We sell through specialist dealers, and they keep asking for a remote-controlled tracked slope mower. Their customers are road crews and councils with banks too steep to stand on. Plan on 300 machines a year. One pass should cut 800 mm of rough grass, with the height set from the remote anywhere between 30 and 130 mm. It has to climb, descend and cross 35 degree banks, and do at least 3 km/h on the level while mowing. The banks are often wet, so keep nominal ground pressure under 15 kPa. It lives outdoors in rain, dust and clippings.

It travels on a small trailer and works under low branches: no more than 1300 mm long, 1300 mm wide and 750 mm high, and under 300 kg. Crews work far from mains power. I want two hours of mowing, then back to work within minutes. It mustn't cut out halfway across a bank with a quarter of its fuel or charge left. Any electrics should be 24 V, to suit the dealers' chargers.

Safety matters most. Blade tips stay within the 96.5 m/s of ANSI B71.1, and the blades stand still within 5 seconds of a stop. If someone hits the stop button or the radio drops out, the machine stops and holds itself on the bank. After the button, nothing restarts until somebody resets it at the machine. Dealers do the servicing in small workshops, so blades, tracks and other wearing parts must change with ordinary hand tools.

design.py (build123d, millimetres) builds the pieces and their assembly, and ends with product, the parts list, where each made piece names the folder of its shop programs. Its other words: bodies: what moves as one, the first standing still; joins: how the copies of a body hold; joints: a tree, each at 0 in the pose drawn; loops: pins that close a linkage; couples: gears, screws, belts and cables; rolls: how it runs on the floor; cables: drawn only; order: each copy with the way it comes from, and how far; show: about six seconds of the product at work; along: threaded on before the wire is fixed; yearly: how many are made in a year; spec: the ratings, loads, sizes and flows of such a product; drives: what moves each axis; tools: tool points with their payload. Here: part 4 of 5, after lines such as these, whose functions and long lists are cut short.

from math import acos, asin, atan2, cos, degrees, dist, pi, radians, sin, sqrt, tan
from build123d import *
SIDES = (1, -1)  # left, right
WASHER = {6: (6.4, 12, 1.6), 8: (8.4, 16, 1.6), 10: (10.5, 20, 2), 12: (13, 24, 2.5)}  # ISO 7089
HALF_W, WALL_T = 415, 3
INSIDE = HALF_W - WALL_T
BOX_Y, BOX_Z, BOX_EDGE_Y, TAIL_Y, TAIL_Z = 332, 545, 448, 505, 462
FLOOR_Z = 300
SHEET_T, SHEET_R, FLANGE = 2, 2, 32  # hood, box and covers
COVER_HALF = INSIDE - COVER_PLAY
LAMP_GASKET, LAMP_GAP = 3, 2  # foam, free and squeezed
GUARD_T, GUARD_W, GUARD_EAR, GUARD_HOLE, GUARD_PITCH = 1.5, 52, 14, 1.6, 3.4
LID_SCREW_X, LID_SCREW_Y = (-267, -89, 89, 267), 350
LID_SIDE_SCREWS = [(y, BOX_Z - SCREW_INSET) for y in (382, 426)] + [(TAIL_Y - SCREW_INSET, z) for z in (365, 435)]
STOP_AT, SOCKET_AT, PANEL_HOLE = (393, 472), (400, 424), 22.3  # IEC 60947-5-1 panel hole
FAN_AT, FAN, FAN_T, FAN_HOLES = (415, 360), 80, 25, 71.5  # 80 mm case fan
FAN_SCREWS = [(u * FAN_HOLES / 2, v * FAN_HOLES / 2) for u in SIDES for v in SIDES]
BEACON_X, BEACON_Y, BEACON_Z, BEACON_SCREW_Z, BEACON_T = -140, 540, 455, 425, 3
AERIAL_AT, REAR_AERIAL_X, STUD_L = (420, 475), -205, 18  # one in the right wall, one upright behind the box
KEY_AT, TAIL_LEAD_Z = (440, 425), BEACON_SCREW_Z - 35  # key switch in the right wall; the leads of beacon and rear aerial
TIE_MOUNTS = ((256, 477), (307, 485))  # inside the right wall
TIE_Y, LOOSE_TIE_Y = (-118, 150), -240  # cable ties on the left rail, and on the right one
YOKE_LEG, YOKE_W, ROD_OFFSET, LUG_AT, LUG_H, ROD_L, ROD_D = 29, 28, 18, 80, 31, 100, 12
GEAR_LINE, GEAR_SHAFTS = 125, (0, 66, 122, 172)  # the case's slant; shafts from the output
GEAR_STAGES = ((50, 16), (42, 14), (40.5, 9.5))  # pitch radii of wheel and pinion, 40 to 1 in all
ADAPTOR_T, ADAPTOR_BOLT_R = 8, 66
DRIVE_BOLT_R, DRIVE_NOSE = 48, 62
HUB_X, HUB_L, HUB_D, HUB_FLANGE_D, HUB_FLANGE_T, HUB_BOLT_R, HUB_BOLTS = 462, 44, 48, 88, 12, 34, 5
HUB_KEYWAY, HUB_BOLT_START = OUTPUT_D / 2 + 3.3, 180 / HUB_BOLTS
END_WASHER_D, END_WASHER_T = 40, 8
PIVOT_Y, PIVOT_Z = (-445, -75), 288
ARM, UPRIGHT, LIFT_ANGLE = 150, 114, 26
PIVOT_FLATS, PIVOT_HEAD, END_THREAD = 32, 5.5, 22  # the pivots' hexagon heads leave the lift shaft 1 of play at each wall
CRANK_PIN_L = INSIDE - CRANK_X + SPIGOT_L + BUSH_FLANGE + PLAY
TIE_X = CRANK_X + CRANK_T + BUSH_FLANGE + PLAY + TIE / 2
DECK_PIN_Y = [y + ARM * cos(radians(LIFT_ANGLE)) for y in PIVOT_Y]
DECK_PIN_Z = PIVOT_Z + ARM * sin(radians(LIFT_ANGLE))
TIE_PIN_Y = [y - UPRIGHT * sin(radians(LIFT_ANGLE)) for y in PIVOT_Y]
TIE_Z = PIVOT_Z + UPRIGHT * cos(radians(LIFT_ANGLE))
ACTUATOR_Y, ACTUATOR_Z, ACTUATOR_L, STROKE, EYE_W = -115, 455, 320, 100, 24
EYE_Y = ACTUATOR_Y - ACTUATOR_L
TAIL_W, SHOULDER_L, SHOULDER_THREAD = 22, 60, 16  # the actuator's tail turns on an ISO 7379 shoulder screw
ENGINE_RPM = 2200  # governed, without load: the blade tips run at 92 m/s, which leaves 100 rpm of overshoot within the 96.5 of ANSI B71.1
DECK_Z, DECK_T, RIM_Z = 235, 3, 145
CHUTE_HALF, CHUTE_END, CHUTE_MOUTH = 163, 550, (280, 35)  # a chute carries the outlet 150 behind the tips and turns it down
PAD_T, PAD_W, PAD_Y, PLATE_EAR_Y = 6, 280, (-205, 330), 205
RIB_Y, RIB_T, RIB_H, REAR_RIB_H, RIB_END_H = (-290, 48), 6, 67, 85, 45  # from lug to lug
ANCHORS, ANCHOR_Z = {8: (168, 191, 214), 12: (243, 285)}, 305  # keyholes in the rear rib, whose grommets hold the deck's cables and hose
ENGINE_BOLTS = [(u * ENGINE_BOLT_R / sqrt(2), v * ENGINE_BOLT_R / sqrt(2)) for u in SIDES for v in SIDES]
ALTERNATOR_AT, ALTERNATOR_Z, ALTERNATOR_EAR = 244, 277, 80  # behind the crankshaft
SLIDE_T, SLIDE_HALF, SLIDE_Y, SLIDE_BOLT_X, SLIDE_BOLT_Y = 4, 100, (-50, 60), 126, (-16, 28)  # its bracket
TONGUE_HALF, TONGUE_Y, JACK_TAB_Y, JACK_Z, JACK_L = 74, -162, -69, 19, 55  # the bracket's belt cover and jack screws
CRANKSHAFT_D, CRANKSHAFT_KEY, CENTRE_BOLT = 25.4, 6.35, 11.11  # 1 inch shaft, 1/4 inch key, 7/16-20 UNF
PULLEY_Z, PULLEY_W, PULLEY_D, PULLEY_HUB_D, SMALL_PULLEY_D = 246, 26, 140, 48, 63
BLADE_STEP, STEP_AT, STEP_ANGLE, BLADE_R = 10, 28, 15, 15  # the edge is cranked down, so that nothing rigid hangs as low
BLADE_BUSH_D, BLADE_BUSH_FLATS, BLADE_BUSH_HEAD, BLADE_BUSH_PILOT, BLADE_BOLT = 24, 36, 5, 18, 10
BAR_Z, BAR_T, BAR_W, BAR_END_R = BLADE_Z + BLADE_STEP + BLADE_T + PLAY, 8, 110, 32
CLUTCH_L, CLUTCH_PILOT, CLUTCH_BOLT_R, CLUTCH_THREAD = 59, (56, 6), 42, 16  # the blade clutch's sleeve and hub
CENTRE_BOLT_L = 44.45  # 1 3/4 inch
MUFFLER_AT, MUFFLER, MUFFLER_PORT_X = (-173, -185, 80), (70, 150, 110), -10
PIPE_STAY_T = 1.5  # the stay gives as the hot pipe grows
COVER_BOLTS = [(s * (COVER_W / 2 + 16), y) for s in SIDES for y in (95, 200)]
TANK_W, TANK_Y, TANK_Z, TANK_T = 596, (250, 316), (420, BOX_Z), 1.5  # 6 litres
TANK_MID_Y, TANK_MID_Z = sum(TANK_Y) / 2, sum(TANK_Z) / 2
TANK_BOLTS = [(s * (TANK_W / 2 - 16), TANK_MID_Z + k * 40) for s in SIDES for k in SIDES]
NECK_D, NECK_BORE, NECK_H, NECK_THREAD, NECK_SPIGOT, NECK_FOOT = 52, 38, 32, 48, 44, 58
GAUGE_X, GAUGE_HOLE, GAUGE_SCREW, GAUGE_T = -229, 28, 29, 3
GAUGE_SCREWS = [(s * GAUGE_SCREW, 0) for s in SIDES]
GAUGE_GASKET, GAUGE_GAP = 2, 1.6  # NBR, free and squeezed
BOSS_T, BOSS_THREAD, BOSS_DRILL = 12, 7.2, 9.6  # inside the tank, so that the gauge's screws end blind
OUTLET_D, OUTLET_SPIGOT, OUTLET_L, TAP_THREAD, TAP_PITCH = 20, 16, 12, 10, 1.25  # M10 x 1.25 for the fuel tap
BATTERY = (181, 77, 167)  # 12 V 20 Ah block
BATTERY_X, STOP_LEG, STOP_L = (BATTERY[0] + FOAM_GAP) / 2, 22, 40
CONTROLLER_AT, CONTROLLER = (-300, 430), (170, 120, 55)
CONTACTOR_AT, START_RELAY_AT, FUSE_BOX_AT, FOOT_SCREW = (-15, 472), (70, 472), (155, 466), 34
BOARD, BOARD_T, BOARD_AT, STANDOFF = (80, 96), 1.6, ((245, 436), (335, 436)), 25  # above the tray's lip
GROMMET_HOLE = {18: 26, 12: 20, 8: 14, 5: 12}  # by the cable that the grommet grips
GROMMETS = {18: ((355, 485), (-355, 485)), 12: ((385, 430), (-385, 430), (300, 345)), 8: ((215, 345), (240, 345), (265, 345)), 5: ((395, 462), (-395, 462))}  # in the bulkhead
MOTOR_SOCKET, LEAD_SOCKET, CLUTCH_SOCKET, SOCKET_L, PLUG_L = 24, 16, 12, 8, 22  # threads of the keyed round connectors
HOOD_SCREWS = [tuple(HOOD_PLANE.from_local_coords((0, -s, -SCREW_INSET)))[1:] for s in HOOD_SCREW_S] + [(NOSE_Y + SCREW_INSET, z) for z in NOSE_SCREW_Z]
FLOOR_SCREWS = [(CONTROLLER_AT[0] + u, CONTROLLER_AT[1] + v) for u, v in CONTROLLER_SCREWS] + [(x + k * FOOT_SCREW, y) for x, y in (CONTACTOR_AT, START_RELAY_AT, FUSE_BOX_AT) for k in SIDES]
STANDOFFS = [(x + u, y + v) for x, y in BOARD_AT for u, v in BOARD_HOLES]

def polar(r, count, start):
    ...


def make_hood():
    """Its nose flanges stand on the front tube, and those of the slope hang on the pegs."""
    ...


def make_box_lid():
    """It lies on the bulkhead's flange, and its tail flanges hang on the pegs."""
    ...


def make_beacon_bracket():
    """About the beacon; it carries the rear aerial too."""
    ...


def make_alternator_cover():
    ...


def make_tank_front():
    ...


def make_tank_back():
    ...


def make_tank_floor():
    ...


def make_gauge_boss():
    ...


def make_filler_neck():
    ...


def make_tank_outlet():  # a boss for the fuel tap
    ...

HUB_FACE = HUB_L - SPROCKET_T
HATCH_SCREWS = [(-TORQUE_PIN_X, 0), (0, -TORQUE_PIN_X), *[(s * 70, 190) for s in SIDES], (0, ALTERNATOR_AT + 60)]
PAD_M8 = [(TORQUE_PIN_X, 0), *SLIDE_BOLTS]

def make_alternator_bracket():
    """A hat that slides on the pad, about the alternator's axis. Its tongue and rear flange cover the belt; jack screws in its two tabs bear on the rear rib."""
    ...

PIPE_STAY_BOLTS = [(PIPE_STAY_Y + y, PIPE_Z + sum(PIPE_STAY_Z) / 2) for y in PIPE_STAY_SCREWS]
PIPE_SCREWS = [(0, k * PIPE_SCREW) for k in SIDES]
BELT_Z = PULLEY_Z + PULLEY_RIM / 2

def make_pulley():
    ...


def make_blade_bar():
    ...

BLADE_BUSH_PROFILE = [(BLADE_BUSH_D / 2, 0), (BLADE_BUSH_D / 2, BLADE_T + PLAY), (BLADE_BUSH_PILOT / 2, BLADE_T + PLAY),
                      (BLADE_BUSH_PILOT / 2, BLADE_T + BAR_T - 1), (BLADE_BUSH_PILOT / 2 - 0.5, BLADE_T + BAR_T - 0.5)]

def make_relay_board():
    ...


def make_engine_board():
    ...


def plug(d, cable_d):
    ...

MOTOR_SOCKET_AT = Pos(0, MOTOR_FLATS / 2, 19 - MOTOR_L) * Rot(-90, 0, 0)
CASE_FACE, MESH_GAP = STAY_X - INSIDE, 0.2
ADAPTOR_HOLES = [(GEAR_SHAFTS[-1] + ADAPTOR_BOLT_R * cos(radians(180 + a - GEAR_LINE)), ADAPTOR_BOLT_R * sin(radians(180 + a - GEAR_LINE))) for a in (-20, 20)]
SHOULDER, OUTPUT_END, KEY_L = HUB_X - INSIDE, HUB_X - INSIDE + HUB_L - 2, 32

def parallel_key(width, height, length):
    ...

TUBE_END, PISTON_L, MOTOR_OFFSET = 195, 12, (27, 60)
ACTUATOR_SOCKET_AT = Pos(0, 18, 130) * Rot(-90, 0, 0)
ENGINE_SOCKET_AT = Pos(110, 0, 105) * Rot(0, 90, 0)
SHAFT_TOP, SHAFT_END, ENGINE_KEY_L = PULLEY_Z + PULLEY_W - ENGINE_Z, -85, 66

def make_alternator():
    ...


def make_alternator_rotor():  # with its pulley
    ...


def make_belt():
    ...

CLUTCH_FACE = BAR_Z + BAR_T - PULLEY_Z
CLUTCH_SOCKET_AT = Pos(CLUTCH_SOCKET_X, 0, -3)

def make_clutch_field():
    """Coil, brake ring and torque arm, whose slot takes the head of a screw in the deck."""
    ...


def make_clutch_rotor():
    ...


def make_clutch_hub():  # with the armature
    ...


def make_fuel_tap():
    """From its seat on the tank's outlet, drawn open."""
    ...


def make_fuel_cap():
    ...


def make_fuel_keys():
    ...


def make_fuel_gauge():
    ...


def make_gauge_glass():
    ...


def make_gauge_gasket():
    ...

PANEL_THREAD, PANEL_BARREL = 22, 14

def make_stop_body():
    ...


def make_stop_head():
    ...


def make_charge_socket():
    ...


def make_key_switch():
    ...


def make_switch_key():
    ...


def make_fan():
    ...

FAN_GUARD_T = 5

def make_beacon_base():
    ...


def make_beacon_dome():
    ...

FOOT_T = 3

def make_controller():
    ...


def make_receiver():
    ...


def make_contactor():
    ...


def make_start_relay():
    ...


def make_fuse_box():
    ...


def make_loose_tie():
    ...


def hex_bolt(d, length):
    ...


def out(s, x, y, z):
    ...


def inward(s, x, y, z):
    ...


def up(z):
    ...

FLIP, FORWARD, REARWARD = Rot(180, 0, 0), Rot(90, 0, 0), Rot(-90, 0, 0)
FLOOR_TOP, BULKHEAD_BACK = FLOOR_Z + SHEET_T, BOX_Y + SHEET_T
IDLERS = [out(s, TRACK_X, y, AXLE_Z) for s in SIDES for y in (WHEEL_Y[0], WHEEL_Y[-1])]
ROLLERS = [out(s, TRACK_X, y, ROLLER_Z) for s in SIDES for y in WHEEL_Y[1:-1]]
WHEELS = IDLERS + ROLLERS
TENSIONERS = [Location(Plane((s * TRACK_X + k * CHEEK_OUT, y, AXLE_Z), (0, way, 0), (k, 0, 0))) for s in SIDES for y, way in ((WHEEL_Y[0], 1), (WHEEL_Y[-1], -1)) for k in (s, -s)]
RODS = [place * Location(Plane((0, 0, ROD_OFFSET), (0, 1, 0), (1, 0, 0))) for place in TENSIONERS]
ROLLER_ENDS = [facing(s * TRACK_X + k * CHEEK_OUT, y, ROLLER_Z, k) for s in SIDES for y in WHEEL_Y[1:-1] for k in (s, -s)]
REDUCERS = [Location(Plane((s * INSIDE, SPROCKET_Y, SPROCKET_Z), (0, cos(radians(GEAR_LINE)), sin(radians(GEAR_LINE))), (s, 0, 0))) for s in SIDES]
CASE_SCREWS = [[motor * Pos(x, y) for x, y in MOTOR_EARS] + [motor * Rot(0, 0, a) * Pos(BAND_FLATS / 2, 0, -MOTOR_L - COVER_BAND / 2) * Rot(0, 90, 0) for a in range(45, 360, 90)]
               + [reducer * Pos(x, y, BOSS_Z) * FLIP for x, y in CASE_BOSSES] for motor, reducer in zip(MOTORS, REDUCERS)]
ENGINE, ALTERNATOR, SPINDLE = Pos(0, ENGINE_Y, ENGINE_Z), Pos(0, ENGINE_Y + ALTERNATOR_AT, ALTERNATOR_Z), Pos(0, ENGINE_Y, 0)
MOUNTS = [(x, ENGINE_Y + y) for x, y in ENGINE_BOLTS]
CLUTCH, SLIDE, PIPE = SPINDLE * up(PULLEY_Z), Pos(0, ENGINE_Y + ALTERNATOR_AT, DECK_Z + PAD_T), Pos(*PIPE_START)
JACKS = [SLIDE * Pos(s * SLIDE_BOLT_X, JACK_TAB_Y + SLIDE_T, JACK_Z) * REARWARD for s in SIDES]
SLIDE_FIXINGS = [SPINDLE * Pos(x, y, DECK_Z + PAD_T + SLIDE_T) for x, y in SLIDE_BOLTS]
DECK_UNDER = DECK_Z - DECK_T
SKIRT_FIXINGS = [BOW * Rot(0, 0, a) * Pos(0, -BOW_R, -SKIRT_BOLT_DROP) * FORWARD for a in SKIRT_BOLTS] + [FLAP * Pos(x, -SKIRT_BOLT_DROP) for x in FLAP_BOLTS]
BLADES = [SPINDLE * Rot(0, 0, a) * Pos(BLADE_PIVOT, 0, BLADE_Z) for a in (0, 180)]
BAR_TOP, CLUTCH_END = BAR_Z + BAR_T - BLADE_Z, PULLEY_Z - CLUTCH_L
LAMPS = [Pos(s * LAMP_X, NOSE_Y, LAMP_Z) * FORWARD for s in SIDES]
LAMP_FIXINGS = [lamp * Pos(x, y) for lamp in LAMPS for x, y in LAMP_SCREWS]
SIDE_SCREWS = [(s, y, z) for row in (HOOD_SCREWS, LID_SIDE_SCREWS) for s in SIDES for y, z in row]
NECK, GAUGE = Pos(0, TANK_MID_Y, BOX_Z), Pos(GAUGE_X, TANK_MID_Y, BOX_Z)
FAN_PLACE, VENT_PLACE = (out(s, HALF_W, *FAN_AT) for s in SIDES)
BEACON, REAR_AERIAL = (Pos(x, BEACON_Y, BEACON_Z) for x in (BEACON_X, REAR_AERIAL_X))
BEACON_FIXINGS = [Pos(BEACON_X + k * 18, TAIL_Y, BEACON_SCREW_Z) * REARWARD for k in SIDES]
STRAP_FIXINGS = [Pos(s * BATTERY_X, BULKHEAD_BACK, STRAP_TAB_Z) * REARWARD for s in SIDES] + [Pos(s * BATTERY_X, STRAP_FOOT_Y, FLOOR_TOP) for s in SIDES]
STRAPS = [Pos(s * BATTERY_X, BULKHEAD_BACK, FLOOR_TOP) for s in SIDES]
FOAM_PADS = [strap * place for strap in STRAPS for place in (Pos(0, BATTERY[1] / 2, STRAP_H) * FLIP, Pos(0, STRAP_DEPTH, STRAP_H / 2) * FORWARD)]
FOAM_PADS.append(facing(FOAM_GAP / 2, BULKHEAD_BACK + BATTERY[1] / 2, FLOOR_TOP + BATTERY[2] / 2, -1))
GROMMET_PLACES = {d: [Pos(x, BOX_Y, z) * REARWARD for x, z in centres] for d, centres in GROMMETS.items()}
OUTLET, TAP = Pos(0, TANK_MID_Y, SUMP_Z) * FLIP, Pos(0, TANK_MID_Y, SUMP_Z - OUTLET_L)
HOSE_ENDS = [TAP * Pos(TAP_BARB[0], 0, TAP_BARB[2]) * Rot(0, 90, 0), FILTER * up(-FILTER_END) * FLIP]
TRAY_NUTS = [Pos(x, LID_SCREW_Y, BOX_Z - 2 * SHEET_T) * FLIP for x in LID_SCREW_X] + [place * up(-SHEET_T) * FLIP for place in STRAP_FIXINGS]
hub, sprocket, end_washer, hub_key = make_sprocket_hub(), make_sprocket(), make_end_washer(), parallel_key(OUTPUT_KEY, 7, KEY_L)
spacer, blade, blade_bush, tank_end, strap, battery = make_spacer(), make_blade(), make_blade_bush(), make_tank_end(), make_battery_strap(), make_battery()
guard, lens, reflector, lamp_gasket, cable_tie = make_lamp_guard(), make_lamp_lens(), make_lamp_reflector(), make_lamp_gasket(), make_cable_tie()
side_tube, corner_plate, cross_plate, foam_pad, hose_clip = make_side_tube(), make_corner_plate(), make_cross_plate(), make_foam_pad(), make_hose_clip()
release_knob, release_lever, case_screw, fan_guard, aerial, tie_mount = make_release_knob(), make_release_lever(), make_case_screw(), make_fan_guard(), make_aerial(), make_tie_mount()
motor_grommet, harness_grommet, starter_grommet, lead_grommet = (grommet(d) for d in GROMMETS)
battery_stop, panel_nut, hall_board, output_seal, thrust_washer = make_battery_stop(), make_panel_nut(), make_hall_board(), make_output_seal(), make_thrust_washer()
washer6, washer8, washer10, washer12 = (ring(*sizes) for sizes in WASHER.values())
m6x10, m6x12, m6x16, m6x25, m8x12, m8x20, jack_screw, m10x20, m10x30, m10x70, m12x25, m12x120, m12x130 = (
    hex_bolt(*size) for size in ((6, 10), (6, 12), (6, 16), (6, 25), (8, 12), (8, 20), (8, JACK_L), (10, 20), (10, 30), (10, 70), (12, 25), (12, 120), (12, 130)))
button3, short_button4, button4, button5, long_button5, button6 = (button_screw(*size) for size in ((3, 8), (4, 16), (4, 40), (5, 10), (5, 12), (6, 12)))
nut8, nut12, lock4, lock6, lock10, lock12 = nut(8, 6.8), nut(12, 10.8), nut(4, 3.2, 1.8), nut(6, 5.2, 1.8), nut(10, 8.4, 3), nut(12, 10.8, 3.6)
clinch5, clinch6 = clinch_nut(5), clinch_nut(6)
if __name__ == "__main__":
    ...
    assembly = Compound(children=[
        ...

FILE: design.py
        *[out(-1, CHUTE_HALF + PIPE_STAY_T, y, z) * m6x16 for y, z in PIPE_STAY_BOLTS],  # Pipe bolt
        *[inward(-1, CHUTE_HALF - DECK_T, y, z) * lock6 for y, z in PIPE_STAY_BOLTS],  # Pipe nut

        SLIDE * make_alternator_bracket(),  # Alternator bracket-1
        *[place * washer8 for place in SLIDE_FIXINGS],  # Slide washer
        *[place * up(WASHER[8][2]) * m8x12 for place in SLIDE_FIXINGS],  # Slide bolt
        *[Pos(s * SLIDE_BOLT_X, RIB_Y[1] + RIB_T / 2 + JACK_L, DECK_Z + PAD_T + JACK_Z) * REARWARD * jack_screw for s in SIDES],  # Jack screw
        *[place * nut8 for place in JACKS],  # Jack nut
        *[ALTERNATOR * Pos(s * ALTERNATOR_EAR, 0, -SLIDE_T) * FLIP * m10x20 for s in SIDES],  # Alternator bolt
        ALTERNATOR * make_alternator(),  # Alternator-1
        ALTERNATOR * make_alternator_rotor(),  # Alternator rotor-1
        SPINDLE * up(BELT_Z) * make_belt(),  # Belt-1
        up(DECK_Z) * make_alternator_cover(),  # Alternator cover-1
        *[Pos(x, y, DECK_Z + SHEET_T) * m6x12 for x, y in COVER_BOLTS],  # Cover bolt
        *[Pos(x, y, DECK_UNDER) * FLIP * clinch6 for x, y in COVER_BOLTS],  # Cover nut
        ENGINE * Pos((CRANKSHAFT_D - CRANKSHAFT_KEY) / 2, 0, SHAFT_END + 5) * parallel_key(CRANKSHAFT_KEY, CRANKSHAFT_KEY, ENGINE_KEY_L),  # Engine key-1
        SPINDLE * up(PULLEY_Z) * make_pulley(),  # Pulley-1
        CLUTCH * make_clutch_field(),  # Clutch field-1
        CLUTCH * make_clutch_rotor(),  # Clutch rotor-1
        CLUTCH * make_clutch_hub(),  # Clutch hub-1
        CLUTCH * CLUTCH_SOCKET_AT * plug(CLUTCH_SOCKET, 5),  # Clutch plug-1
        SPINDLE * up(CLUTCH_END) * FLIP * end_washer,  # End washer-3
        SPINDLE * up(CLUTCH_END - END_WASHER_T) * FLIP * hex_bolt(CENTRE_BOLT, CENTRE_BOLT_L),  # Centre bolt-1
        SPINDLE * up(BAR_Z) * make_blade_bar(),  # Blade bar-1
        *[SPINDLE * Pos(x, y, BAR_Z) * FLIP * m10x20 for x, y in polar(CLUTCH_BOLT_R, 4, 45)],  # Bar bolt
        *[place * blade for place in BLADES],  # Blade
        *[place * up(BLADE_STEP) * blade_bush for place in BLADES],  # Blade bush
        BLADES[0] * up(BAR_TOP) * end_washer,  # End washer-4
        BLADES[1] * up(BAR_TOP) * end_washer,  # End washer-5
        *[place * up(BAR_TOP + END_WASHER_T) * m10x20 for place in BLADES],  # Blade bolt
        make_tank_front(),  # Tank front-1
        make_tank_back(),  # Tank back-1
        make_tank_floor(),  # Tank floor-1
        *[Pos(s * TANK_W / 2, TANK_Y[0], TANK_MID_Z) * Rot(0, 90 - 90 * s, 0) * tank_end for s in SIDES],  # Tank end
        NECK * make_filler_neck(),  # Filler neck-1
        OUTLET * make_tank_outlet(),  # Tank outlet-1
        TAP * make_fuel_tap(),  # Fuel tap-1
        *[place * up(3) * hose_clip for place in HOSE_ENDS],  # Hose clip
        *[Pos(x, BOX_Y - SHEET_T, z) * FORWARD * clinch6 for x, z in TANK_BOLTS],  # Tank nut
        *[Pos(x, BULKHEAD_BACK, z) * REARWARD * m6x12 for x, z in TANK_BOLTS],  # Tank bolt
        NECK * up(NECK_H) * make_fuel_cap(),  # Fuel cap-1
        NECK * up(NECK_H + 12) * make_fuel_keys(),  # Fuel keys-1
        GAUGE * up(-TANK_T - BOSS_T) * make_gauge_boss(),  # Gauge boss-1
        GAUGE * make_gauge_gasket(),  # Gauge gasket-1
        GAUGE * up(GAUGE_GAP) * make_fuel_gauge(),  # Fuel gauge-1
        GAUGE * up(GAUGE_GAP + GAUGE_T) * make_gauge_glass(),  # Gauge glass-1
        *[GAUGE * Pos(x, y, GAUGE_GAP + GAUGE_T) * long_button5 for x, y in GAUGE_SCREWS],  # Gauge screw
        *[Pos(s * BATTERY_X, BULKHEAD_BACK + BATTERY[1] / 2, FLOOR_TOP) * battery for s in SIDES],  # Battery
        *[place * strap for place in STRAPS],  # Battery strap
        *[place * foam_pad for place in FOAM_PADS],  # Foam pad
        *[place * up(SHEET_T) * button6 for place in STRAP_FIXINGS],  # Strap screw
        Pos(*CONTROLLER_AT, FLOOR_TOP) * make_controller(),  # Controller-1
        Pos(CONTROLLER_AT[0] + 50, CONTROLLER_AT[1] + 22, FLOOR_TOP + CONTROLLER[2]) * make_receiver(),  # Receiver-1
        Pos(*CONTACTOR_AT, FLOOR_TOP) * make_contactor(),  # Contactor-1
        Pos(*START_RELAY_AT, FLOOR_TOP) * make_start_relay(),  # Start relay-1
        Pos(*FUSE_BOX_AT, FLOOR_TOP) * make_fuse_box(),  # Fuse box-1
        *[Pos(x, y, FLOOR_TOP + FOOT_T) * button5 for x, y in FLOOR_SCREWS],  # Floor screw
        Pos(*BOARD_AT[0], FLOOR_Z + STANDOFF) * make_relay_board(),  # Relay board-1
        Pos(*BOARD_AT[1], FLOOR_Z + STANDOFF) * make_engine_board(),  # Engine board-1
        *[Pos(x, y, FLOOR_Z + STANDOFF + BOARD_T) * button3 for x, y in STANDOFFS],  # Board screw
        *[place * motor_grommet for place in GROMMET_PLACES[18]],  # Motor grommet
        *[place * harness_grommet for place in GROMMET_PLACES[12]],  # Harness grommet
        *[place * starter_grommet for place in GROMMET_PLACES[8]],  # Starter grommet
        *[place * lead_grommet for place in GROMMET_PLACES[5]],  # Lead grommet
        *[place * aerial for place in (out(-1, HALF_W, *AERIAL_AT), REAR_AERIAL)],  # Aerial
        *[place * lock12 for place in (inward(-1, INSIDE, *AERIAL_AT), REAR_AERIAL * up(-BEACON_T) * FLIP)],  # Aerial nut
        out(-1, HALF_W, *KEY_AT) * make_key_switch(),  # Key switch-1
        out(-1, HALF_W + 6, *KEY_AT) * make_switch_key(),  # Switch key-1
        out(1, HALF_W, *STOP_AT) * make_stop_body(),  # Stop switch-1
        out(1, HALF_W + 5, *STOP_AT) * make_stop_head(),  # Stop button-1
        out(1, HALF_W, *SOCKET_AT) * make_charge_socket(),  # Charging socket-1
        *[inward(s, INSIDE, *at) * panel_nut for s, at in ((1, STOP_AT), (1, SOCKET_AT), (-1, KEY_AT))],  # Panel nut
        FAN_PLACE * up(-WALL_T - FAN_T) * make_fan(),  # Fan-1
        *[place * fan_guard for place in (FAN_PLACE, VENT_PLACE)],  # Fan guard
        *[FAN_PLACE * Pos(x, y, FAN_GUARD_T) * button4 for x, y in FAN_SCREWS],  # Fan screw
        *[FAN_PLACE * Pos(x, y, -WALL_T - FAN_T) * FLIP * lock4 for x, y in FAN_SCREWS],  # Fan nut
        *[VENT_PLACE * Pos(x, y, FAN_GUARD_T) * short_button4 for x, y in FAN_SCREWS],  # Vent screw
        *[VENT_PLACE * Pos(x, y, -WALL_T) * FLIP * lock4 for x, y in FAN_SCREWS],  # Fan nut
        *[inward(-1, INSIDE, *at) * tie_mount for at in TIE_MOUNTS],  # Tie mount
        *[Pos(0, y, 0) * cable_tie for y in TIE_Y],  # Cable tie
        Pos(0, LOOSE_TIE_Y, 0) * make_loose_tie(),  # Loose tie-1
        make_hood(),  # Hood-1
        make_box_lid(),  # Box lid-1
        *[inward(s, COVER_HALF - SHEET_T, y, z) * clinch6 for s, y, z in SIDE_SCREWS],  # Flange nut
        *[out(s, HALF_W, y, z) * button6 for s, y, z in SIDE_SCREWS],  # Side screw
        *[Pos(x, LID_SCREW_Y, BOX_Z) * button6 for x in LID_SCREW_X],  # Lid screw
        *[place * lamp_gasket for place in LAMPS],  # Lamp gasket
        *[place * up(LAMP_GAP) * lens for place in LAMPS],  # Lamp lens
        *[place * up(LAMP_GAP) * reflector for place in LAMPS],  # Lamp reflector
        *[place * guard for place in LAMPS],  # Lamp guard
        *[place * up(-SHEET_T) * FLIP * clinch5 for place in LAMP_FIXINGS],  # Lamp nut
        *[place * up(GUARD_T) * button5 for place in LAMP_FIXINGS],  # Lamp screw
        Pos(BEACON_X, 0, 0) * make_beacon_bracket(),  # Beacon bracket-1
        *[place * up(-SHEET_T) * FLIP * clinch6 for place in BEACON_FIXINGS],  # Bracket nut
        *[place * up(BEACON_T) * button6 for place in BEACON_FIXINGS],  # Bracket screw
        BEACON * make_beacon_base(),  # Beacon base-1
        BEACON * up(20) * make_beacon_dome(),  # Beacon dome-1
        BEACON * up(-BEACON_T) * FLIP * lock12,  # Beacon nut-1
        *[Pos(x, TAIL_Y, TAIL_LEAD_Z) * FORWARD * lead_grommet for x in (BEACON_X, REAR_AERIAL_X)],  # Lead grommet
    ])


# ---- The product
def n(piece, *numbers):
    return [f"{piece}-{k}" for k in numbers]


def first(piece, count, start=1):
    return n(piece, *range(start, start + count))


def each(pieces, k=1):
    return [f"{piece}-{k}" for piece in pieces]


def made(name, material, finish, threads=()):
    return {name: {"folder": name.lower().replace(" ", "_"), "material": material, "finish": finish, **({"threads": list(threads)} if threads else {})}}


def bought(what, **pieces):
    """pieces: name = (finish, grams) or (finish, grams, more)."""
    return {name.replace("_", " "): {"bought": what, "finish": row[0], "grams": row[1], **(row[2] if len(row) > 2 else {})} for name, row in pieces.items()}


def thread(d, pitch, start, end, male=False):
    return {"male": male, "d": d, "pitch": pitch, "from": list(start), "to": list(end)}


def tapped(d, pitch, centres, z0, z1):
    return {"threads": [thread(d, pitch, (x, y, z0), (x, y, z1)) for x, y in centres]}


def socket_thread(d, place):
    return thread(d, 1, (place * up(SOCKET_L)).position, (place * up(1)).position, male=True)


ORANGE, BLACK, GREY, ZINC = "#f2540f paint", "#1b1b1d paint", "#55585a paint", "zinc steel"
S235, C45 = "mild steel S235", "steel C45"
GEARMOTOR = "geared brushless motor 24 V 800 W 3000 rpm with Hall sensors, 3 N m spring brake with hand release, and 40:1 spur reducer"
ENGINE_UNIT = f"petrol engine (single-cylinder four-stroke motor) 452 cm3, governed to {ENGINE_RPM} rpm without load (5.1 kW), vertical shaft, 24 V starter, pulse fuel pump with filter and cut-off valve"
ACTUATOR = "linear actuator 24 V 60 W 1500 N, 100 mm stroke, self-locking lead screw, limit switches"
STEEL, ALUMINIUM, PLASTIC, RUBBER = {"material": "steel"}, {"material": "aluminium"}, {"material": "PA6"}, {"material": "rubber"}
PANEL_BUSH = {**PLASTIC, "threads": [thread(PANEL_THREAD, 1.5, (0, 0, 0), (0, 0, -PANEL_BARREL), male=True)]}
SIDE_NAMES = dict(zip(SIDES, ("left", "right")))
STUD = {**PLASTIC, "threads": [thread(12, 1.75, (0, 0, 0), (0, 0, -STUD_L), male=True)]}
WHEEL_NAMES = [f"{side} {end} {kind}" for kind in ("idler", "roller") for side in SIDE_NAMES.values() for end in ("front", "rear")]
WHEEL_COPIES = first("Idler wheel", len(IDLERS)) + first("Roller wheel", len(ROLLERS))
BULKHEAD_GROMMETS = [copy for kind, centres in zip(("Motor", "Harness", "Starter", "Lead"), GROMMETS.values()) for copy in first(f"{kind} grommet", len(centres))]

pieces = {}
for material, finish, family in (
        (S235, ORANGE, ("Left wall", "Right wall", "Rail", "Rear rail", "Front tube", "Rear tube", "Side tube", "Corner plate", "Box tray", "Left carrier", "Right carrier", "Inner cheek",
                        "Gusset", "Cross plate", "Tension lug", "Actuator bracket", "Motor stay", "Battery stop", "Hood", "Box lid", "Beacon bracket", "Alternator cover")),
        ("steel DC01", ORANGE, ("Lamp guard",)),
        (S235, BLACK, ("Deck plate", "Deck rim", "Deck bow", "Chute", "Deck rib", "Rear rib", "Belt guard", "Belt hatch", "Deck lug", "Skirt strip", "Flap strip", "Battery strap",
                       "Tank front", "Tank back", "Tank floor", "Tank end", "Tail pipe", "Pipe flange", "Pipe stay")),
        (S235, "blackened steel", ("Tension yoke",)),
        (S235, GREY, ("Crank", "Crank hub", "Lift tube", "Tie bar", "Post cheek")),
        (S235, ZINC, ("Axle sleeve", "Actuator sleeve", "Spacer", "End washer", "Thrust washer")),
        (C45, ZINC, ("Axle", "Tie pin", "Deck pin", "Pulley")),
        ("phosphor bronze", "bronze", ("Pivot bush", "Link bush")),
        ("ductile iron", "#4a4a4c paint", ("Idler wheel", "Roller wheel")),
        ("wear steel 450 HB", BLACK, ("Sprocket",)),
        ("structural steel S355", BLACK, ("Blade bar",)),
        ("alloy steel 42CrMo4", "blackened steel", ("Blade",)),
        ("rubber", "#222224 rubber", ("Skirt", "Chute flap")),
        ("FR4", "green", ("Relay board", "Engine board"))):
    for name in family:
        pieces |= made(name, material, finish)
pieces |= made("Engine pad", S235, BLACK, tapped(6, 1, HATCH_SCREWS, 0, PAD_T)["threads"] + tapped(8, 1.25, PAD_M8, 0, PAD_T)["threads"])
pieces |= made("Alternator bracket", S235, BLACK, [thread(8, 1.25, (s * SLIDE_BOLT_X, JACK_TAB_Y, JACK_Z), (s * SLIDE_BOLT_X, JACK_TAB_Y + SLIDE_T, JACK_Z)) for s in SIDES])
pieces |= made("Tank outlet", S235, BLACK, tapped(TAP_THREAD, TAP_PITCH, [(0, 0)], OUTLET_L, -TANK_T)["threads"])
pieces |= made("Gauge boss", S235, "steel", tapped(5, 0.8, GAUGE_SCREWS, BOSS_T, BOSS_T - BOSS_THREAD)["threads"])
pieces |= made("Sprocket hub", C45, "blackened steel", tapped(8, 1.25, polar(HUB_BOLT_R, HUB_BOLTS, HUB_BOLT_START), HUB_FACE, HUB_FACE - HUB_FLANGE_T)["threads"])
pieces |= made("Pivot stub", C45, ZINC, [thread(12, 1.75, (0, 0, 0), (0, 0, END_THREAD))])
pieces |= made("Crank pin", C45, ZINC, [thread(12, 1.75, (0, 0, CRANK_PIN_L), (0, 0, CRANK_PIN_L - END_THREAD))])
pieces |= made("Blade bush", "alloy steel 42CrMo4", ZINC, [thread(BLADE_BOLT, 1.5, (0, 0, BLADE_BUSH_PROFILE[-1][1]), (0, 0, -BLADE_BUSH_HEAD))])
pieces |= made("Filler neck", S235, BLACK, [thread(NECK_THREAD, 2, (0, 0, NECK_H), (0, 0, NECK_H - 12), male=True)])
pieces |= bought("rubber track 150 x 60 x 36 with steel cords and links", Track=("#2b2b2d rubber", 13500, RUBBER))
pieces |= bought(GEARMOTOR, Motor_housing=("aluminium", 1300, {**ALUMINIUM, "threads": [socket_thread(MOTOR_SOCKET, MOTOR_SOCKET_AT)]}),
                 Motor_stator=("copper", 1900, STEEL), Motor_rotor=("steel", 1400, STEEL), Motor_bearing=("steel", 45, STEEL), Case_screw=(ZINC, 1, STEEL),
                 Motor_brake=("steel", 900, STEEL), Brake_cover=("#1d1d1f plastic", 200, PLASTIC), Release_knob=("#f2540f plastic", 10, PLASTIC), Release_lever=(ZINC, 40, STEEL),
                 Reducer_case=(BLACK, 2200, {**ALUMINIUM, "threads": tapped(10, 1.5, polar(DRIVE_BOLT_R, 4, 45), 0, -14)["threads"] + tapped(6, 1, ADAPTOR_HOLES, CASE_FACE, CASE_FACE - ADAPTOR_T)["threads"]}),
                 First_lay_shaft=("steel", 650, STEEL), Second_lay_shaft=("steel", 850, STEEL), Output_bearing=("steel", 130, STEEL),
                 Hall_board=("green", 10, {"material": "FR4"}), Output_seal=("black rubber", 8, RUBBER),
                 Output_shaft=("steel", 1600, {**STEEL, **tapped(10, 1.5, [(0, 0)], OUTPUT_END, OUTPUT_END - 24)}))
pieces |= bought(ACTUATOR, Actuator_body=("aluminium", 800, {**ALUMINIUM, "threads": [socket_thread(LEAD_SOCKET, ACTUATOR_SOCKET_AT)]}),
                 Actuator_motor=(BLACK, 800, STEEL), Actuator_rod=("stainless steel", 300, STEEL))
pieces |= bought(ENGINE_UNIT, Engine_block=("#77797b paint", 14500, {**ALUMINIUM, "threads": [*tapped(10, 1.5, ENGINE_BOLTS, 0, 26)["threads"], socket_thread(LEAD_SOCKET, ENGINE_SOCKET_AT)]}),
                 Crankshaft=("steel", 9500, {**STEEL, **tapped(CENTRE_BOLT, 1.27, [(0, 0)], SHAFT_END, SHAFT_END + 32)}), Engine_shroud=("#232325 plastic", 1100, PLASTIC),
                 Fan_screen=("#3a3a3c plastic", 90, PLASTIC), Screen_ring=("#e0283a plastic", 60, PLASTIC), Oil_tube=(BLACK, 120, STEEL), Oil_cap=("#f5c400 plastic", 25, PLASTIC),
                 Starter=(BLACK, 1700, STEEL), Fuel_pump=(ZINC, 100, STEEL), Air_cleaner=("#1d1d1f plastic", 900, PLASTIC), Fuel_filter=("#e6e4dc plastic", 12, PLASTIC),
                 Pump_hose=("black rubber", 8, {"material": "rubber NBR"}),
                 Muffler=("#4a4a4c paint", 2000, {**STEEL, "threads": [thread(6, 1, (MUFFLER_PORT_X, MUFFLER[1] / 2, z), (MUFFLER_PORT_X, MUFFLER[1] / 2 - 14, z)) for _, z in PIPE_SCREWS]}))
pieces |= bought("electromagnetic blade clutch 24 V 50 W, 80 N m, with 15 N m spring brake, 1 inch bore",
                 Clutch_field=(ZINC, 2000, {**STEEL, "threads": [socket_thread(CLUTCH_SOCKET, CLUTCH_SOCKET_AT)]}), Clutch_rotor=("steel", 1000, STEEL),
                 Clutch_hub=(ZINC, 1400, {**STEEL, **tapped(10, 1.5, polar(CLUTCH_BOLT_R, 4, 45), CLUTCH_FACE, CLUTCH_FACE + CLUTCH_THREAD)}))
for name, d, poles, grams in (("Motor_plug", MOTOR_SOCKET, "3 x 70 A and 7 signal pins", 40), ("Lead_plug", LEAD_SOCKET, "4 pins 10 A", 15), ("Clutch_plug", CLUTCH_SOCKET, "2 pins 4 A", 8)):
    pieces |= bought(f"keyed round plug M{d}x1, {poles}", **{name: ("black plastic", grams, {**PLASTIC, **tapped(d, 1, [(0, 0)], 1, SOCKET_L)})})
pieces |= bought("alternator 28 V 55 A with regulator and A-section pulley", Alternator=("aluminium", 3300, {**ALUMINIUM, **tapped(10, 1.5, polar(ALTERNATOR_EAR, 2, 0), 0, 24)}),
                 Alternator_rotor=("steel", 2300, STEEL))
pieces |= bought("sealed ball bearing 6204-2RS, 20 x 47 x 14", Bearing_inner_ring=("steel", 35, STEEL), Bearing_outer_ring=("steel", 70, STEEL))
pieces |= bought("cogged V-belt AX30", Belt=("black rubber", 80, RUBBER))
pieces |= bought("threaded rod M12 x 100, unplated", Tension_rod=("blackened steel", 73, {"material": S235, "threads": [thread(ROD_D, 1.75, (0, 0, 0), (0, 0, -ROD_L), male=True)]}))
pieces |= bought("parallel key DIN 6885 B 8x7x32", Hub_key=("steel", 14, STEEL))
pieces |= bought("square key 6.35 x 66", Engine_key=("steel", 21, STEEL))
pieces |= bought("hexagon bolt 7/16-20 UNF x 1 3/4, grade 8", Centre_bolt=(ZINC, 46, {**STEEL, "threads": [thread(CENTRE_BOLT, 1.27, (0, 0, 0), (0, 0, -CENTRE_BOLT_L), male=True)]}))
pieces |= bought("shoulder screw ISO 7379 12 x 60, M10",
                 Actuator_screw=("blackened steel", 78, {**STEEL, "threads": [thread(10, 1.5, (0, 0, -SHOULDER_L), (0, 0, -SHOULDER_L - SHOULDER_THREAD), male=True)]}))
pieces |= bought("weld pin ISO 13918 UT 8 x 8, unplated", Cover_peg=(ORANGE, 3, {"material": S235}))
pieces |= bought("fuel tap M10x1.25 with strainer, for 1/4 inch hose",
                 Fuel_tap=(ZINC, 70, {"material": "zinc", "threads": [thread(TAP_THREAD, TAP_PITCH, (0, 0, 0), (0, 0, OUTLET_L - 2), male=True)]}))
pieces |= bought("locking vented fuel cap M48x2 with two keys", Fuel_cap=("#1487d6 paint", 110, {**ALUMINIUM, **tapped(NECK_THREAD, 2, [(0, 0)], -12, 0)}), Fuel_keys=("black plastic", 20, PLASTIC))
pieces |= bought("float fuel gauge with NBR gasket", Fuel_gauge=("#d8d2b0 paint", 120, STEEL), Gauge_glass=("#8fa3a8 plastic", 3, {"material": "PC"}),
                 Gauge_gasket=("black rubber", 4, {"material": "rubber NBR"}))
pieces |= bought("spring hose clip 11 mm", Hose_clip=(ZINC, 2, {"material": "spring steel"}))
pieces |= bought("LED lamp 24 V 5 W, sealed, with keyed socket and foam gasket", Lamp_lens=("clear", 50, {"material": "PC"}), Lamp_reflector=("chrome", 70, {"material": "PC"}),
                 Lamp_gasket=("black foam", 2, {"material": "foam"}))
pieces |= bought("LED beacon 24 V 3 W with M12 stud", Beacon_base=("black plastic", 70, STUD), Beacon_dome=("#ffd400 plastic", 25, {"material": "PC"}))
pieces |= bought("puck aerial 2.4 GHz with M12 stud", Aerial=("black plastic", 30, STUD))
pieces |= bought("emergency stop switch 22 mm, 1 NC 10 A, twist to release", Stop_switch=("black plastic", 50, PANEL_BUSH), Stop_button=("#d8142c plastic", 15, PLASTIC))
pieces |= bought("key switch 22 mm, off - on - reset with spring return, 10 A, key free when off", Key_switch=("black plastic", 50, PANEL_BUSH), Switch_key=("black plastic", 6, PLASTIC))
pieces |= bought("panel charging socket 22 mm 24 V 10 A with cap", Charging_socket=("black plastic", 25, PANEL_BUSH))
pieces |= bought("panel nut M22x1.5", Panel_nut=("black plastic", 2, {**PLASTIC, **tapped(PANEL_THREAD, 1.5, [(0, 0)], 0, 5)}))
pieces |= bought("fan 80 mm 24 V 3 W", Fan=("black plastic", 80, PLASTIC))
pieces |= bought("fan guard with filter 80 mm", Fan_guard=("black plastic", 20, PLASTIC))
pieces |= bought("sealed lead-acid battery 12 V 20 Ah", Battery=("#2a2a2c plastic", 6100, {"material": "ABS"}))
pieces |= bought("dual brushless motor controller 24 V 2 x 100 A with fan, brake outputs, enable input and signal-loss stop", Controller=("#d9d6c8 plastic", 1300, ALUMINIUM))
pieces |= bought("radio receiver 2.4 GHz, 10 channels, serial bus, two aerial inputs, 5 V, sold as a set with its paired two-stick transmitter", Receiver=("black plastic", 20, {"material": "ABS"}))
pieces |= bought("DC contactor 24 V 200 A with coil diode and auxiliary holding contact", Contactor=("black plastic", 380, PLASTIC))
pieces |= bought("start relay, 24 V coil, 100 A", Start_relay=("black plastic", 140, PLASTIC))
pieces |= bought("fuse box: 150 A main fuse, two permanent and four switched blade fuses, negative bus", Fuse_box=("#3b4a63 plastic", 180, PLASTIC))
pieces |= bought("self-adhesive foam pad 30 x 70 x 6", Foam_pad=("black foam", 2, {"material": "foam"}))
for name, d, grams in (("Motor_grommet", 18, 4), ("Harness_grommet", 12, 3), ("Starter_grommet", 8, 2), ("Lead_grommet", 5, 1)):
    pieces |= bought(f"rubber grommet {GROMMET_HOLE[d]} x {d}", **{name: ("black rubber", grams, RUBBER)})
for name, d, grams in (("Cable_anchor", 8, 2), ("Hose_anchor", 12, 3)):
    pieces |= bought(f"split rubber grommet {GROMMET_HOLE[d]} x {d} for {RIB_T} mm plate", **{name: ("black rubber", grams, RUBBER)})
pieces |= bought("self-adhesive cable tie mount 19 x 19", Tie_mount=("black plastic", 1, PLASTIC))
pieces |= bought("cable tie 4.8 x 200", Cable_tie=("black plastic", 1, {**PLASTIC, "flexible": True}))
pieces |= bought("releasable cable tie 6 x 300", Loose_tie=("#1aa0e6 plastic", 2, {**PLASTIC, "flexible": True}))
# Every screw in a tapped hole or a clinch nut is fitted with medium thread-locker.
for standard, family in {
        "CLINCH M6": ("Tray nut", "Tank nut", "Flange nut", "Bracket nut", "Cover nut"), "CLINCH M5": ("Floor nut", "Lamp nut"),
        f"STANDOFF M3x{STANDOFF}": ("Standoff",), "ISO4032 M8": ("Jack nut",), "ISO4032 M12": ("Tension nut", "Jam nut"), "DIN6799 10": ("Tie clip", "Deck clip"),
        "ISO7089 M6": ("Skirt washer",), "ISO7089 M8": ("Slide washer",), "ISO7089 M10": ("Mount washer",), "ISO7089 M12": ("Idler washer", "Roller washer", "Pivot washer"),
        "ISO4017 M6x10": ("Stay bolt",), "ISO4017 M6x12": ("Tank bolt", "Hatch bolt", "Cover bolt"), "ISO4017 M6x16": ("Pipe bolt",), "ISO4017 M6x25": ("Skirt bolt",),
        "ISO4017 M8x12": ("Slide bolt",), "ISO4017 M8x20": ("Sprocket bolt",), f"ISO4017 M8x{JACK_L}": ("Jack screw",), "ISO4762 M8x12": ("Torque screw",),
        "ISO4017 M10x20": ("Drive bolt", "Bar bolt", "Blade bolt", "Alternator bolt"), "ISO4017 M10x30": ("End bolt",), "ISO4017 M10x70": ("Mount bolt",),
        "ISO4017 M12x25": ("Pivot bolt",), "ISO4017 M12x120": ("Roller bolt",), "ISO4017 M12x130": ("Idler bolt",),
        "ISO7380 M3x8": ("Board screw",), "ISO7380 M4x16": ("Vent screw",), "ISO7380 M4x40": ("Fan screw",), "ISO7380 M5x10": ("Floor screw", "Lamp screw"), "ISO7380 M5x12": ("Gauge screw",),
        "ISO7380 M6x12": ("Strap screw", "Side screw", "Lid screw", "Bracket screw"),
        "ISO10511 M4": ("Fan nut",), "ISO7040 M6": ("Skirt nut", "Pipe nut"), "ISO7040 M10": ("Actuator nut",),
        "ISO7040 M12": ("Idler nut", "Roller nut", "Beacon nut", "Aerial nut")}.items():
    pieces |= {name: {"bought": standard} for name in family}
for name in ("Idler bolt", "Roller bolt"):
    pieces[name]["finish"] = "blackened steel"
for name in ("Side screw", "Lid screw", "Lamp screw", "Gauge screw", "Bracket screw", "Strap screw", "Floor screw", "Board screw", "Skirt washer"):
    pieces[name]["finish"] = ZINC

ENGINE_PARTS = each(("Engine block", "Engine shroud", "Fan screen", "Screen ring", "Oil tube", "Oil cap", "Starter", "Fuel pump", "Fuel filter", "Pump hose", "Air cleaner", "Muffler"))
RIB_GROMMETS = first("Cable anchor", len(ANCHORS[8])) + first("Hose anchor", len(ANCHORS[12]))
SKIRT_COUNT, HOOD_COUNT, LID_COUNT = len(SKIRT_FIXINGS), len(HOOD_SCREWS), len(LID_SIDE_SCREWS)
X_AXIS, Z_AXIS = [1, 0, 0], [0, 0, 1]
UP, DOWN, FRONT, REAR, LEFT, RIGHT = (0, 0, 1), (0, 0, -1), (0, -1, 0), (0, 1, 0), (1, 0, 0), (-1, 0, 0)


def hinge(name, on, at, axis=X_AXIS, **more):
    return {"name": name, "type": "hinge", "on": on, "moves": name, "at": list(at), "axis": axis, **more}


def put(copies, way=None, travel=None, **more):
    return {"put": [copies] if isinstance(copies, str) else copies, **({"from": list(way), "travel": travel} if way else {}), **more}


def group(name, *steps):
    return {"group": name, "steps": list(steps)}


def normal(place, way=1):
    return tuple(round(way * v, 6) for v in place.z_axis.direction)


bodies = {
    "frame": ["Left wall-1"],
    "lift": n("Crank", 1, 2) + n("Crank hub", 1, 2) + ["Lift tube-1"] + n("Pivot bush", 1, 2) + n("Link bush", 1, 2, 5, 6),
    "deck": each(("Deck plate", "Deck rim", "Deck bow", "Chute", "Engine pad", "Deck rib", "Rear rib", "Belt guard", "Belt hatch", "Torque screw", "Skirt", "Skirt strip", "Chute flap", "Flap strip",
                  "Tail pipe", "Pipe flange", "Pipe stay", "Alternator bracket", "Alternator", "Alternator cover", "Belt", "Clutch field", "Clutch plug")) + ENGINE_PARTS + RIB_GROMMETS
    + ["Hose clip-2", "Lead plug-3"] + first("Deck lug", 8) + first("Hatch bolt", len(HATCH_SCREWS))
    + [copy for piece in ("Pipe nut", "Jack screw", "Jack nut", "Alternator bolt") for copy in first(piece, 2)]
    + [copy for piece in ("Deck pin", "Deck clip", "Cover bolt", "Cover nut", "Pipe bolt", "Slide washer", "Slide bolt") for copy in first(piece, 4)]
    + [copy for piece in ("Skirt washer", "Skirt bolt", "Skirt nut") for copy in first(piece, SKIRT_COUNT)]
    + [copy for piece in ("Spacer", "Mount washer", "Mount bolt") for copy in first(piece, len(MOUNTS))],
    "rotor": each(("Crankshaft", "Engine key", "Pulley", "Clutch rotor", "Clutch hub", "Centre bolt", "Blade bar")) + n("End washer", 3, 4, 5) + first("Bar bolt", 4)
    + [copy for piece in ("Blade bush", "Blade bolt") for copy in first(piece, 2)],
    "alternator": ["Alternator rotor-1"],
}

joints = [
    hinge("lift", "frame", (0, PIVOT_Y[0], PIVOT_Z), range=[-2 * LIFT_ANGLE, 0], holds_by=["Actuator body-1", "Actuator rod-1"]),
    hinge("deck", "lift", (0, DECK_PIN_Y[0], DECK_PIN_Z)),
    hinge("rotor", "deck", ENGINE.position, [0, 0, -1]),
    hinge("alternator", "deck", ALTERNATOR.position, [0, 0, -1]),
]
loops, drives = [], [{"joint": "rotor", "by": ["Engine block-1", "Crankshaft-1"], "rated": 22, "peak": 27, "speed": 6 * ENGINE_RPM, "brake": True}]  # the clutch's brake stops the blades in 3 s
couples = [{"follows": "alternator", "drive": "rotor", "between": ["Alternator rotor-1", "Pulley-1"], "belt": "Belt-1"}]
joins = [[a, b, "weld"] for a, b in (  # MIG fillets
    ("Rear tube-1", "Box tray-1"), ("Battery stop-1", "Box tray-1"), ("Battery stop-2", "Box tray-1"), ("Motor stay-1", "Left wall-1"), ("Belt guard-1", "Engine pad-1"),
    *[(copy, "Deck plate-1") for copy in each(("Deck rim", "Deck bow", "Chute", "Engine pad", "Deck rib", "Rear rib")) + first("Deck lug", 8)], ("Chute-1", "Deck rim-1"),
    *[(rib, copy) for rib, k in (("Deck rib-1", 1), ("Rear rib-1", 3)) for copy in ["Engine pad-1"] + first("Deck lug", 2, k)],
    ("Pipe flange-1", "Tail pipe-1"), ("Pipe stay-1", "Tail pipe-1"),
    *[(f"Tension rod-{k}", f"Tension yoke-{k}") for k in range(1, len(RODS) + 1)])]
joins += [[a, b, "weld"] for a, b in (  # TIG, all round, and tested for leaks
    ("Tank front-1", "Tank back-1"), ("Filler neck-1", "Tank front-1"), ("Gauge boss-1", "Tank front-1"), ("Tank outlet-1", "Tank floor-1"),
    *[(end, "Tank floor-1") for end in first("Tank end", 2)], *[(copy, half) for copy in first("Tank end", 2) + ["Tank floor-1"] for half in ("Tank front-1", "Tank back-1")])]
joins += [[copy, "Box tray-1", "press"] for copy in first("Tray nut", len(TRAY_NUTS)) + first("Floor nut", len(FLOOR_SCREWS)) + first("Standoff", len(STANDOFFS))]
joins += [[copy, "Hood-1", "press"] for copy in first("Flange nut", 2 * HOOD_COUNT) + first("Lamp nut", len(LAMP_FIXINGS))]
joins += [[copy, "Box lid-1", "press"] for copy in first("Flange nut", 2 * LID_COUNT, 2 * HOOD_COUNT + 1) + first("Bracket nut", 2)]
joins += [[f"Tank nut-{k}", f"Tank end-{(k + 1) // 2}", "press"] for k in range(1, 5)]
joins += [[copy, "Deck plate-1", "press"] for copy in first("Cover nut", len(COVER_BOLTS))]
joins += [[copy, "Box tray-1", "snap"] for copy in BULKHEAD_GROMMETS] + [[copy, "Box lid-1", "snap"] for copy in n("Lead grommet", 3, 4)] + [[copy, "Rear rib-1", "snap"] for copy in RIB_GROMMETS]
joins += [[copy, "Right wall-1", "glue"] for copy in first("Tie mount", len(TIE_MOUNTS))]
joins += [[copy, "Rail-1", "tie"] for copy in first("Cable tie", 2)] + [["Loose tie-1", "Right wall-1", "tie"]]
joins += [["Receiver-1", "Controller-1", "glue"]]  # double-sided foam tape
joins += [[f"Foam pad-{k}", seat, "glue"] for k, seat in enumerate(n("Battery strap", 1, 1, 2, 2) + ["Battery-1"], 1)]
joins += [[f"Tie clip-{k}", f"Tie pin-{k}", "snap"] for k in range(1, 7)] + [[f"Deck clip-{k}", f"Deck pin-{k}", "snap"] for k in range(1, 5)]
for k in range(1, 5):
    joins += [[f"Crank hub-{k}", f"Crank-{k}", "weld"], [f"Pivot bush-{k}", f"Crank hub-{k}", "press"], [f"Link bush-{k}", f"Crank-{k}", "press"], [f"Link bush-{k + 4}", f"Crank-{k}", "press"]]
for k, (name, copy, place) in enumerate(zip(WHEEL_NAMES, WHEEL_COPIES, WHEELS), 1):
    side = name.split()[0]
    track_number = 1 if side == "left" else 2
    bodies[name] = [copy] + n("Bearing outer ring", 2 * k - 1, 2 * k)
    joints.append(hinge(name, "frame", place.position))
    joins += [[outer, copy, "press"] for outer in bodies[name][1:]]
    couples.append({"follows": name, "drive": f"{side} sprocket", "between": [copy, f"Sprocket-{track_number}"], "belt": f"Track-{track_number}"})
for k, (s, side) in enumerate(SIDE_NAMES.items(), 1):
    wall, carrier = f"{side.title()} wall-1", f"{side.title()} carrier-1"
    joins += [[copy, wall, "weld"] for copy in ("Front tube-1", "Rear tube-1", "Box tray-1", carrier, *first("Cover peg", 2, 2 * k - 1), *each(("Rail", "Rear rail", "Side tube", "Corner plate", "Actuator bracket"), k))]
    joins += [[f"Corner plate-{k}", copy, "weld"] for copy in ("Front tube-1", f"Side tube-{k}")]
    joins += [[copy, cheek, "weld"] for copy in first("Cross plate", 3, 3 * k - 2) for cheek in (carrier, f"Inner cheek-{k}")]
    joins += [[copy, carrier, "weld"] for copy in (f"Inner cheek-{k}", *first("Gusset", 4, 4 * k - 3), *n("Tension lug", 4 * k - 3, 4 * k - 1))]
    joins += [[copy, f"Inner cheek-{k}", "weld"] for copy in n("Tension lug", 4 * k - 2, 4 * k)] + [[copy, f"Tie bar-{k}", "weld"] for copy in first("Post cheek", 2, 2 * k - 1)]
    joins += [["Lift tube-1", f"Crank-{k}", "weld"], [f"Pivot bush-{k + 4}", f"Crank hub-{k + 2}", "press"]]
    train = [f"{side} {part}" for part in ("sprocket", "second lay shaft", "first lay shaft", "motor")]
    gears = each(("Output shaft", "Second lay shaft", "First lay shaft", "Motor rotor"), k)
    for name, gear, x in zip(train, gears, GEAR_SHAFTS):
        bodies[name] = [gear]
        joints.append(hinge(name, "frame", (REDUCERS[k - 1] * Pos(x, 0)).position))
    couples += [{"follows": train[j + 1], "drive": train[j], "ratio": -wheel_r / pinion_r, "between": [gears[j + 1], gears[j]], "unit": True} for j, (wheel_r, pinion_r) in enumerate(GEAR_STAGES)]
    bodies[train[0]] += each(("Hub key", "Sprocket hub", "Sprocket", "End washer", "End bolt"), k) + first("Sprocket bolt", HUB_BOLTS, HUB_BOLTS * (k - 1) + 1)
    bodies[f"{side} crank"] = each(("Crank", "Crank hub", "Pivot bush", "Link bush"), k + 2) + [f"Pivot bush-{k + 4}", f"Link bush-{k + 6}"]
    bodies[f"{side} tie bar"] = [f"Tie bar-{k}"] + first("Post cheek", 2, 2 * k - 1) + n("Tie pin", k, k + 2, k + 4) + n("Tie clip", k, k + 2, k + 4)
    bodies[f"{side} actuator"] = each(("Actuator body", "Actuator motor", "Lead plug"), k)
    bodies[f"{side} rod"], bodies[f"blade {k}"] = [f"Actuator rod-{k}"], [f"Blade-{k}"]
    joints += [
        hinge(f"{side} crank", "frame", (s * TIE_X, PIVOT_Y[1], PIVOT_Z)),
        hinge(f"{side} tie bar", "lift", (s * TIE_X, TIE_PIN_Y[0], TIE_Z)),
        hinge(f"{side} actuator", "frame", (s * TIE_X, ACTUATOR_Y, ACTUATOR_Z)),
        {**hinge(f"{side} rod", f"{side} actuator", (s * TIE_X, ACTUATOR_Y - TUBE_END, ACTUATOR_Z), list(FRONT)), "type": "slide"},
        hinge(f"blade {k}", "rotor", BLADES[k - 1].position, Z_AXIS, holds_by="load"),  # flung out; after a strike it can swing right round
    ]
    loops += [{"between": between, "at": [s * TIE_X, y, z], "axis": X_AXIS} for between, y, z in (
        ([f"{side} crank", "deck"], DECK_PIN_Y[1], DECK_PIN_Z), ([f"{side} crank", f"{side} tie bar"], TIE_PIN_Y[1], TIE_Z), ([f"{side} rod", f"{side} tie bar"], EYE_Y, ACTUATOR_Z))]
    # 2.55 N m x 40 x 0.9; the controller limits the peak; the motor reaches 3500 rpm on the alternator's 28 V, which is 3.5 km/h
    drives += [{"joint": train[0], "by": each(("Motor stator", "Motor rotor"), k), "rated": 91, "peak": 180, "speed": 525, "brake": True},
               {"joint": f"{side} rod", "by": each(("Actuator body", "Actuator rod"), k), "rated": 1500, "peak": 2000, "speed": 10, "brake": True}]


def one_by_one(piece, places, travel, start=1, way=1):
    """Each copy along its own axis."""
    ways = {}
    for k, place in enumerate(places, start):
        ways.setdefault(normal(place, way), []).append(f"{piece}-{k}")
    return [put(copies, direction, travel) for direction, copies in ways.items()]


def frame_steps():
    yield group("tray", put("Box tray-1"), put(n("Battery stop", 1, 2), path=[[0, 40, 0], [0, 0, 260]]), *one_by_one("Tray nut", TRAY_NUTS, 10), put(first("Floor nut", len(FLOOR_SCREWS)) + first("Standoff", len(STANDOFFS)), DOWN, 20))
    yield from (put("Left wall-1"), put("@tray", (-1, 0, 0), 100), put("Rear tube-1", DOWN, 150), put("Front tube-1", FRONT, 100), put("Right wall-1", (-1, 0, 0), 100))
    yield from (put(n("Rail", 1, 2), UP, 60), put("Motor stay-1", (-1, 0, 0), 60))
    for k, (s, side) in enumerate(SIDE_NAMES.items(), 1):
        yield from (put(each(("Rear rail", "Actuator bracket", "Corner plate"), k), (-s, 0, 0), 60), put(f"Side tube-{k}", (-s, 0, 0), 60), put(first("Cover peg", 2, 2 * k - 1), (-s, 0, 0), 20))
        yield group(f"{side} carrier", put(f"{side.title()} carrier-1"), put(first("Cross plate", 3, 3 * k - 2), DOWN, 100), put(f"Inner cheek-{k}", DOWN, 100),
                    put(first("Gusset", 4, 4 * k - 3), (s, 0, 1), 150), *one_by_one("Tension lug", TENSIONERS[4 * k - 4:4 * k], 50, 4 * k - 3))
        yield put(f"@{side} carrier", (s, 0, 0), 100)


def wheel_steps():
    for k, (name, copy, place) in enumerate(zip(WHEEL_NAMES, WHEEL_COPIES, WHEELS), 1):
        outer, inner, rings = normal(place), normal(place, -1), ("Bearing inner ring", "Bearing outer ring")
        yield group(name, put(copy), put(each(rings, 2 * k - 1), outer, 30), put(f"Axle-{k}", inner, 90), put(each(rings, 2 * k), inner, 50),
                    put(f"Axle sleeve-{2 * k - 1}", outer, 30), put(f"Axle sleeve-{2 * k}", inner, 30))
        yield put(f"@{name}", DOWN, 150)
    yield from one_by_one("Roller washer", ROLLER_ENDS, 20) + one_by_one("Roller bolt", ROLLER_ENDS[::2], 130) + one_by_one("Roller nut", ROLLER_ENDS[1::2], 20)
    for k, place in enumerate(RODS, 1):
        yield group(f"tensioner {k}", put(f"Tension yoke-{k}"), put(f"Tension rod-{k}", normal(place), 20), put(f"Tension nut-{k}", normal(place), 70))
        yield put(f"@tensioner {k}", normal(place, -1), 60)
    yield from one_by_one("Jam nut", RODS, 50) + one_by_one("Idler washer", TENSIONERS, 20) + one_by_one("Idler bolt", TENSIONERS[::2], 140) + one_by_one("Idler nut", TENSIONERS[1::2], 20)


def tank_steps():
    for k, side in enumerate(SIDE_NAMES.values(), 1):
        yield group(f"{side} tank end", put(f"Tank end-{k}"), put(first("Tank nut", 2, 2 * k - 1), FRONT, 90))
    yield group("tank", put("Tank front-1"), put("Gauge boss-1", DOWN, 20), put("Filler neck-1", UP, 20), put("Tank floor-1", REAR, 80), put("Tank back-1", REAR, 30), put("Tank outlet-1", DOWN, 20),
                put("@left tank end", LEFT, 40), put("@right tank end", RIGHT, 40), put(each(("Fuel gauge", "Gauge glass", "Gauge gasket")), UP, 160), put(n("Gauge screw", 1, 2), UP, 20),
                put(["Fuel cap-1", "Fuel keys-1"], UP, 30), put("Fuel tap-1", DOWN, 20), put("Hose clip-1", LEFT, 30))
    yield from (put(BULKHEAD_GROMMETS, FRONT, 15), put("@tank", UP, 260), put(first("Tank bolt", 4), REAR, 200))


def drive_steps():
    for k, s in enumerate(SIDES, 1):
        unit = each(("Motor housing", "Motor stator", "Motor rotor", "Motor brake", "Brake cover", "Reducer case", "First lay shaft", "Second lay shaft", "Output shaft", "Output seal", "Hall board"), k)
        unit += first("Motor bearing", 2, 2 * k - 1) + first("Output bearing", 2, 2 * k - 1) + each(("Release knob", "Release lever"), k)
        unit += first("Case screw", len(CASE_SCREWS[0]), len(CASE_SCREWS[0]) * (k - 1) + 1)
        outboard = (s, 0, 0)
        yield put(unit, path=[[-s * 150, 0, 0], [0, -120, 0], [0, 0, 400]])
        yield from (put(first("Drive bolt", 4, 4 * k - 3), outboard, 35), put(f"Hub key-{k}", tuple(REDUCERS[k - 1].x_axis.direction), 20), put(f"Sprocket hub-{k}", outboard, 60),
                    put(f"Sprocket-{k}", outboard, 30), put(first("Sprocket bolt", HUB_BOLTS, HUB_BOLTS * (k - 1) + 1), outboard, 30), put(f"End washer-{k}", outboard, 20),
                    put(f"End bolt-{k}", outboard, 35))
    yield put(n("Stay bolt", 1, 2), (1, 0, 0), 20)
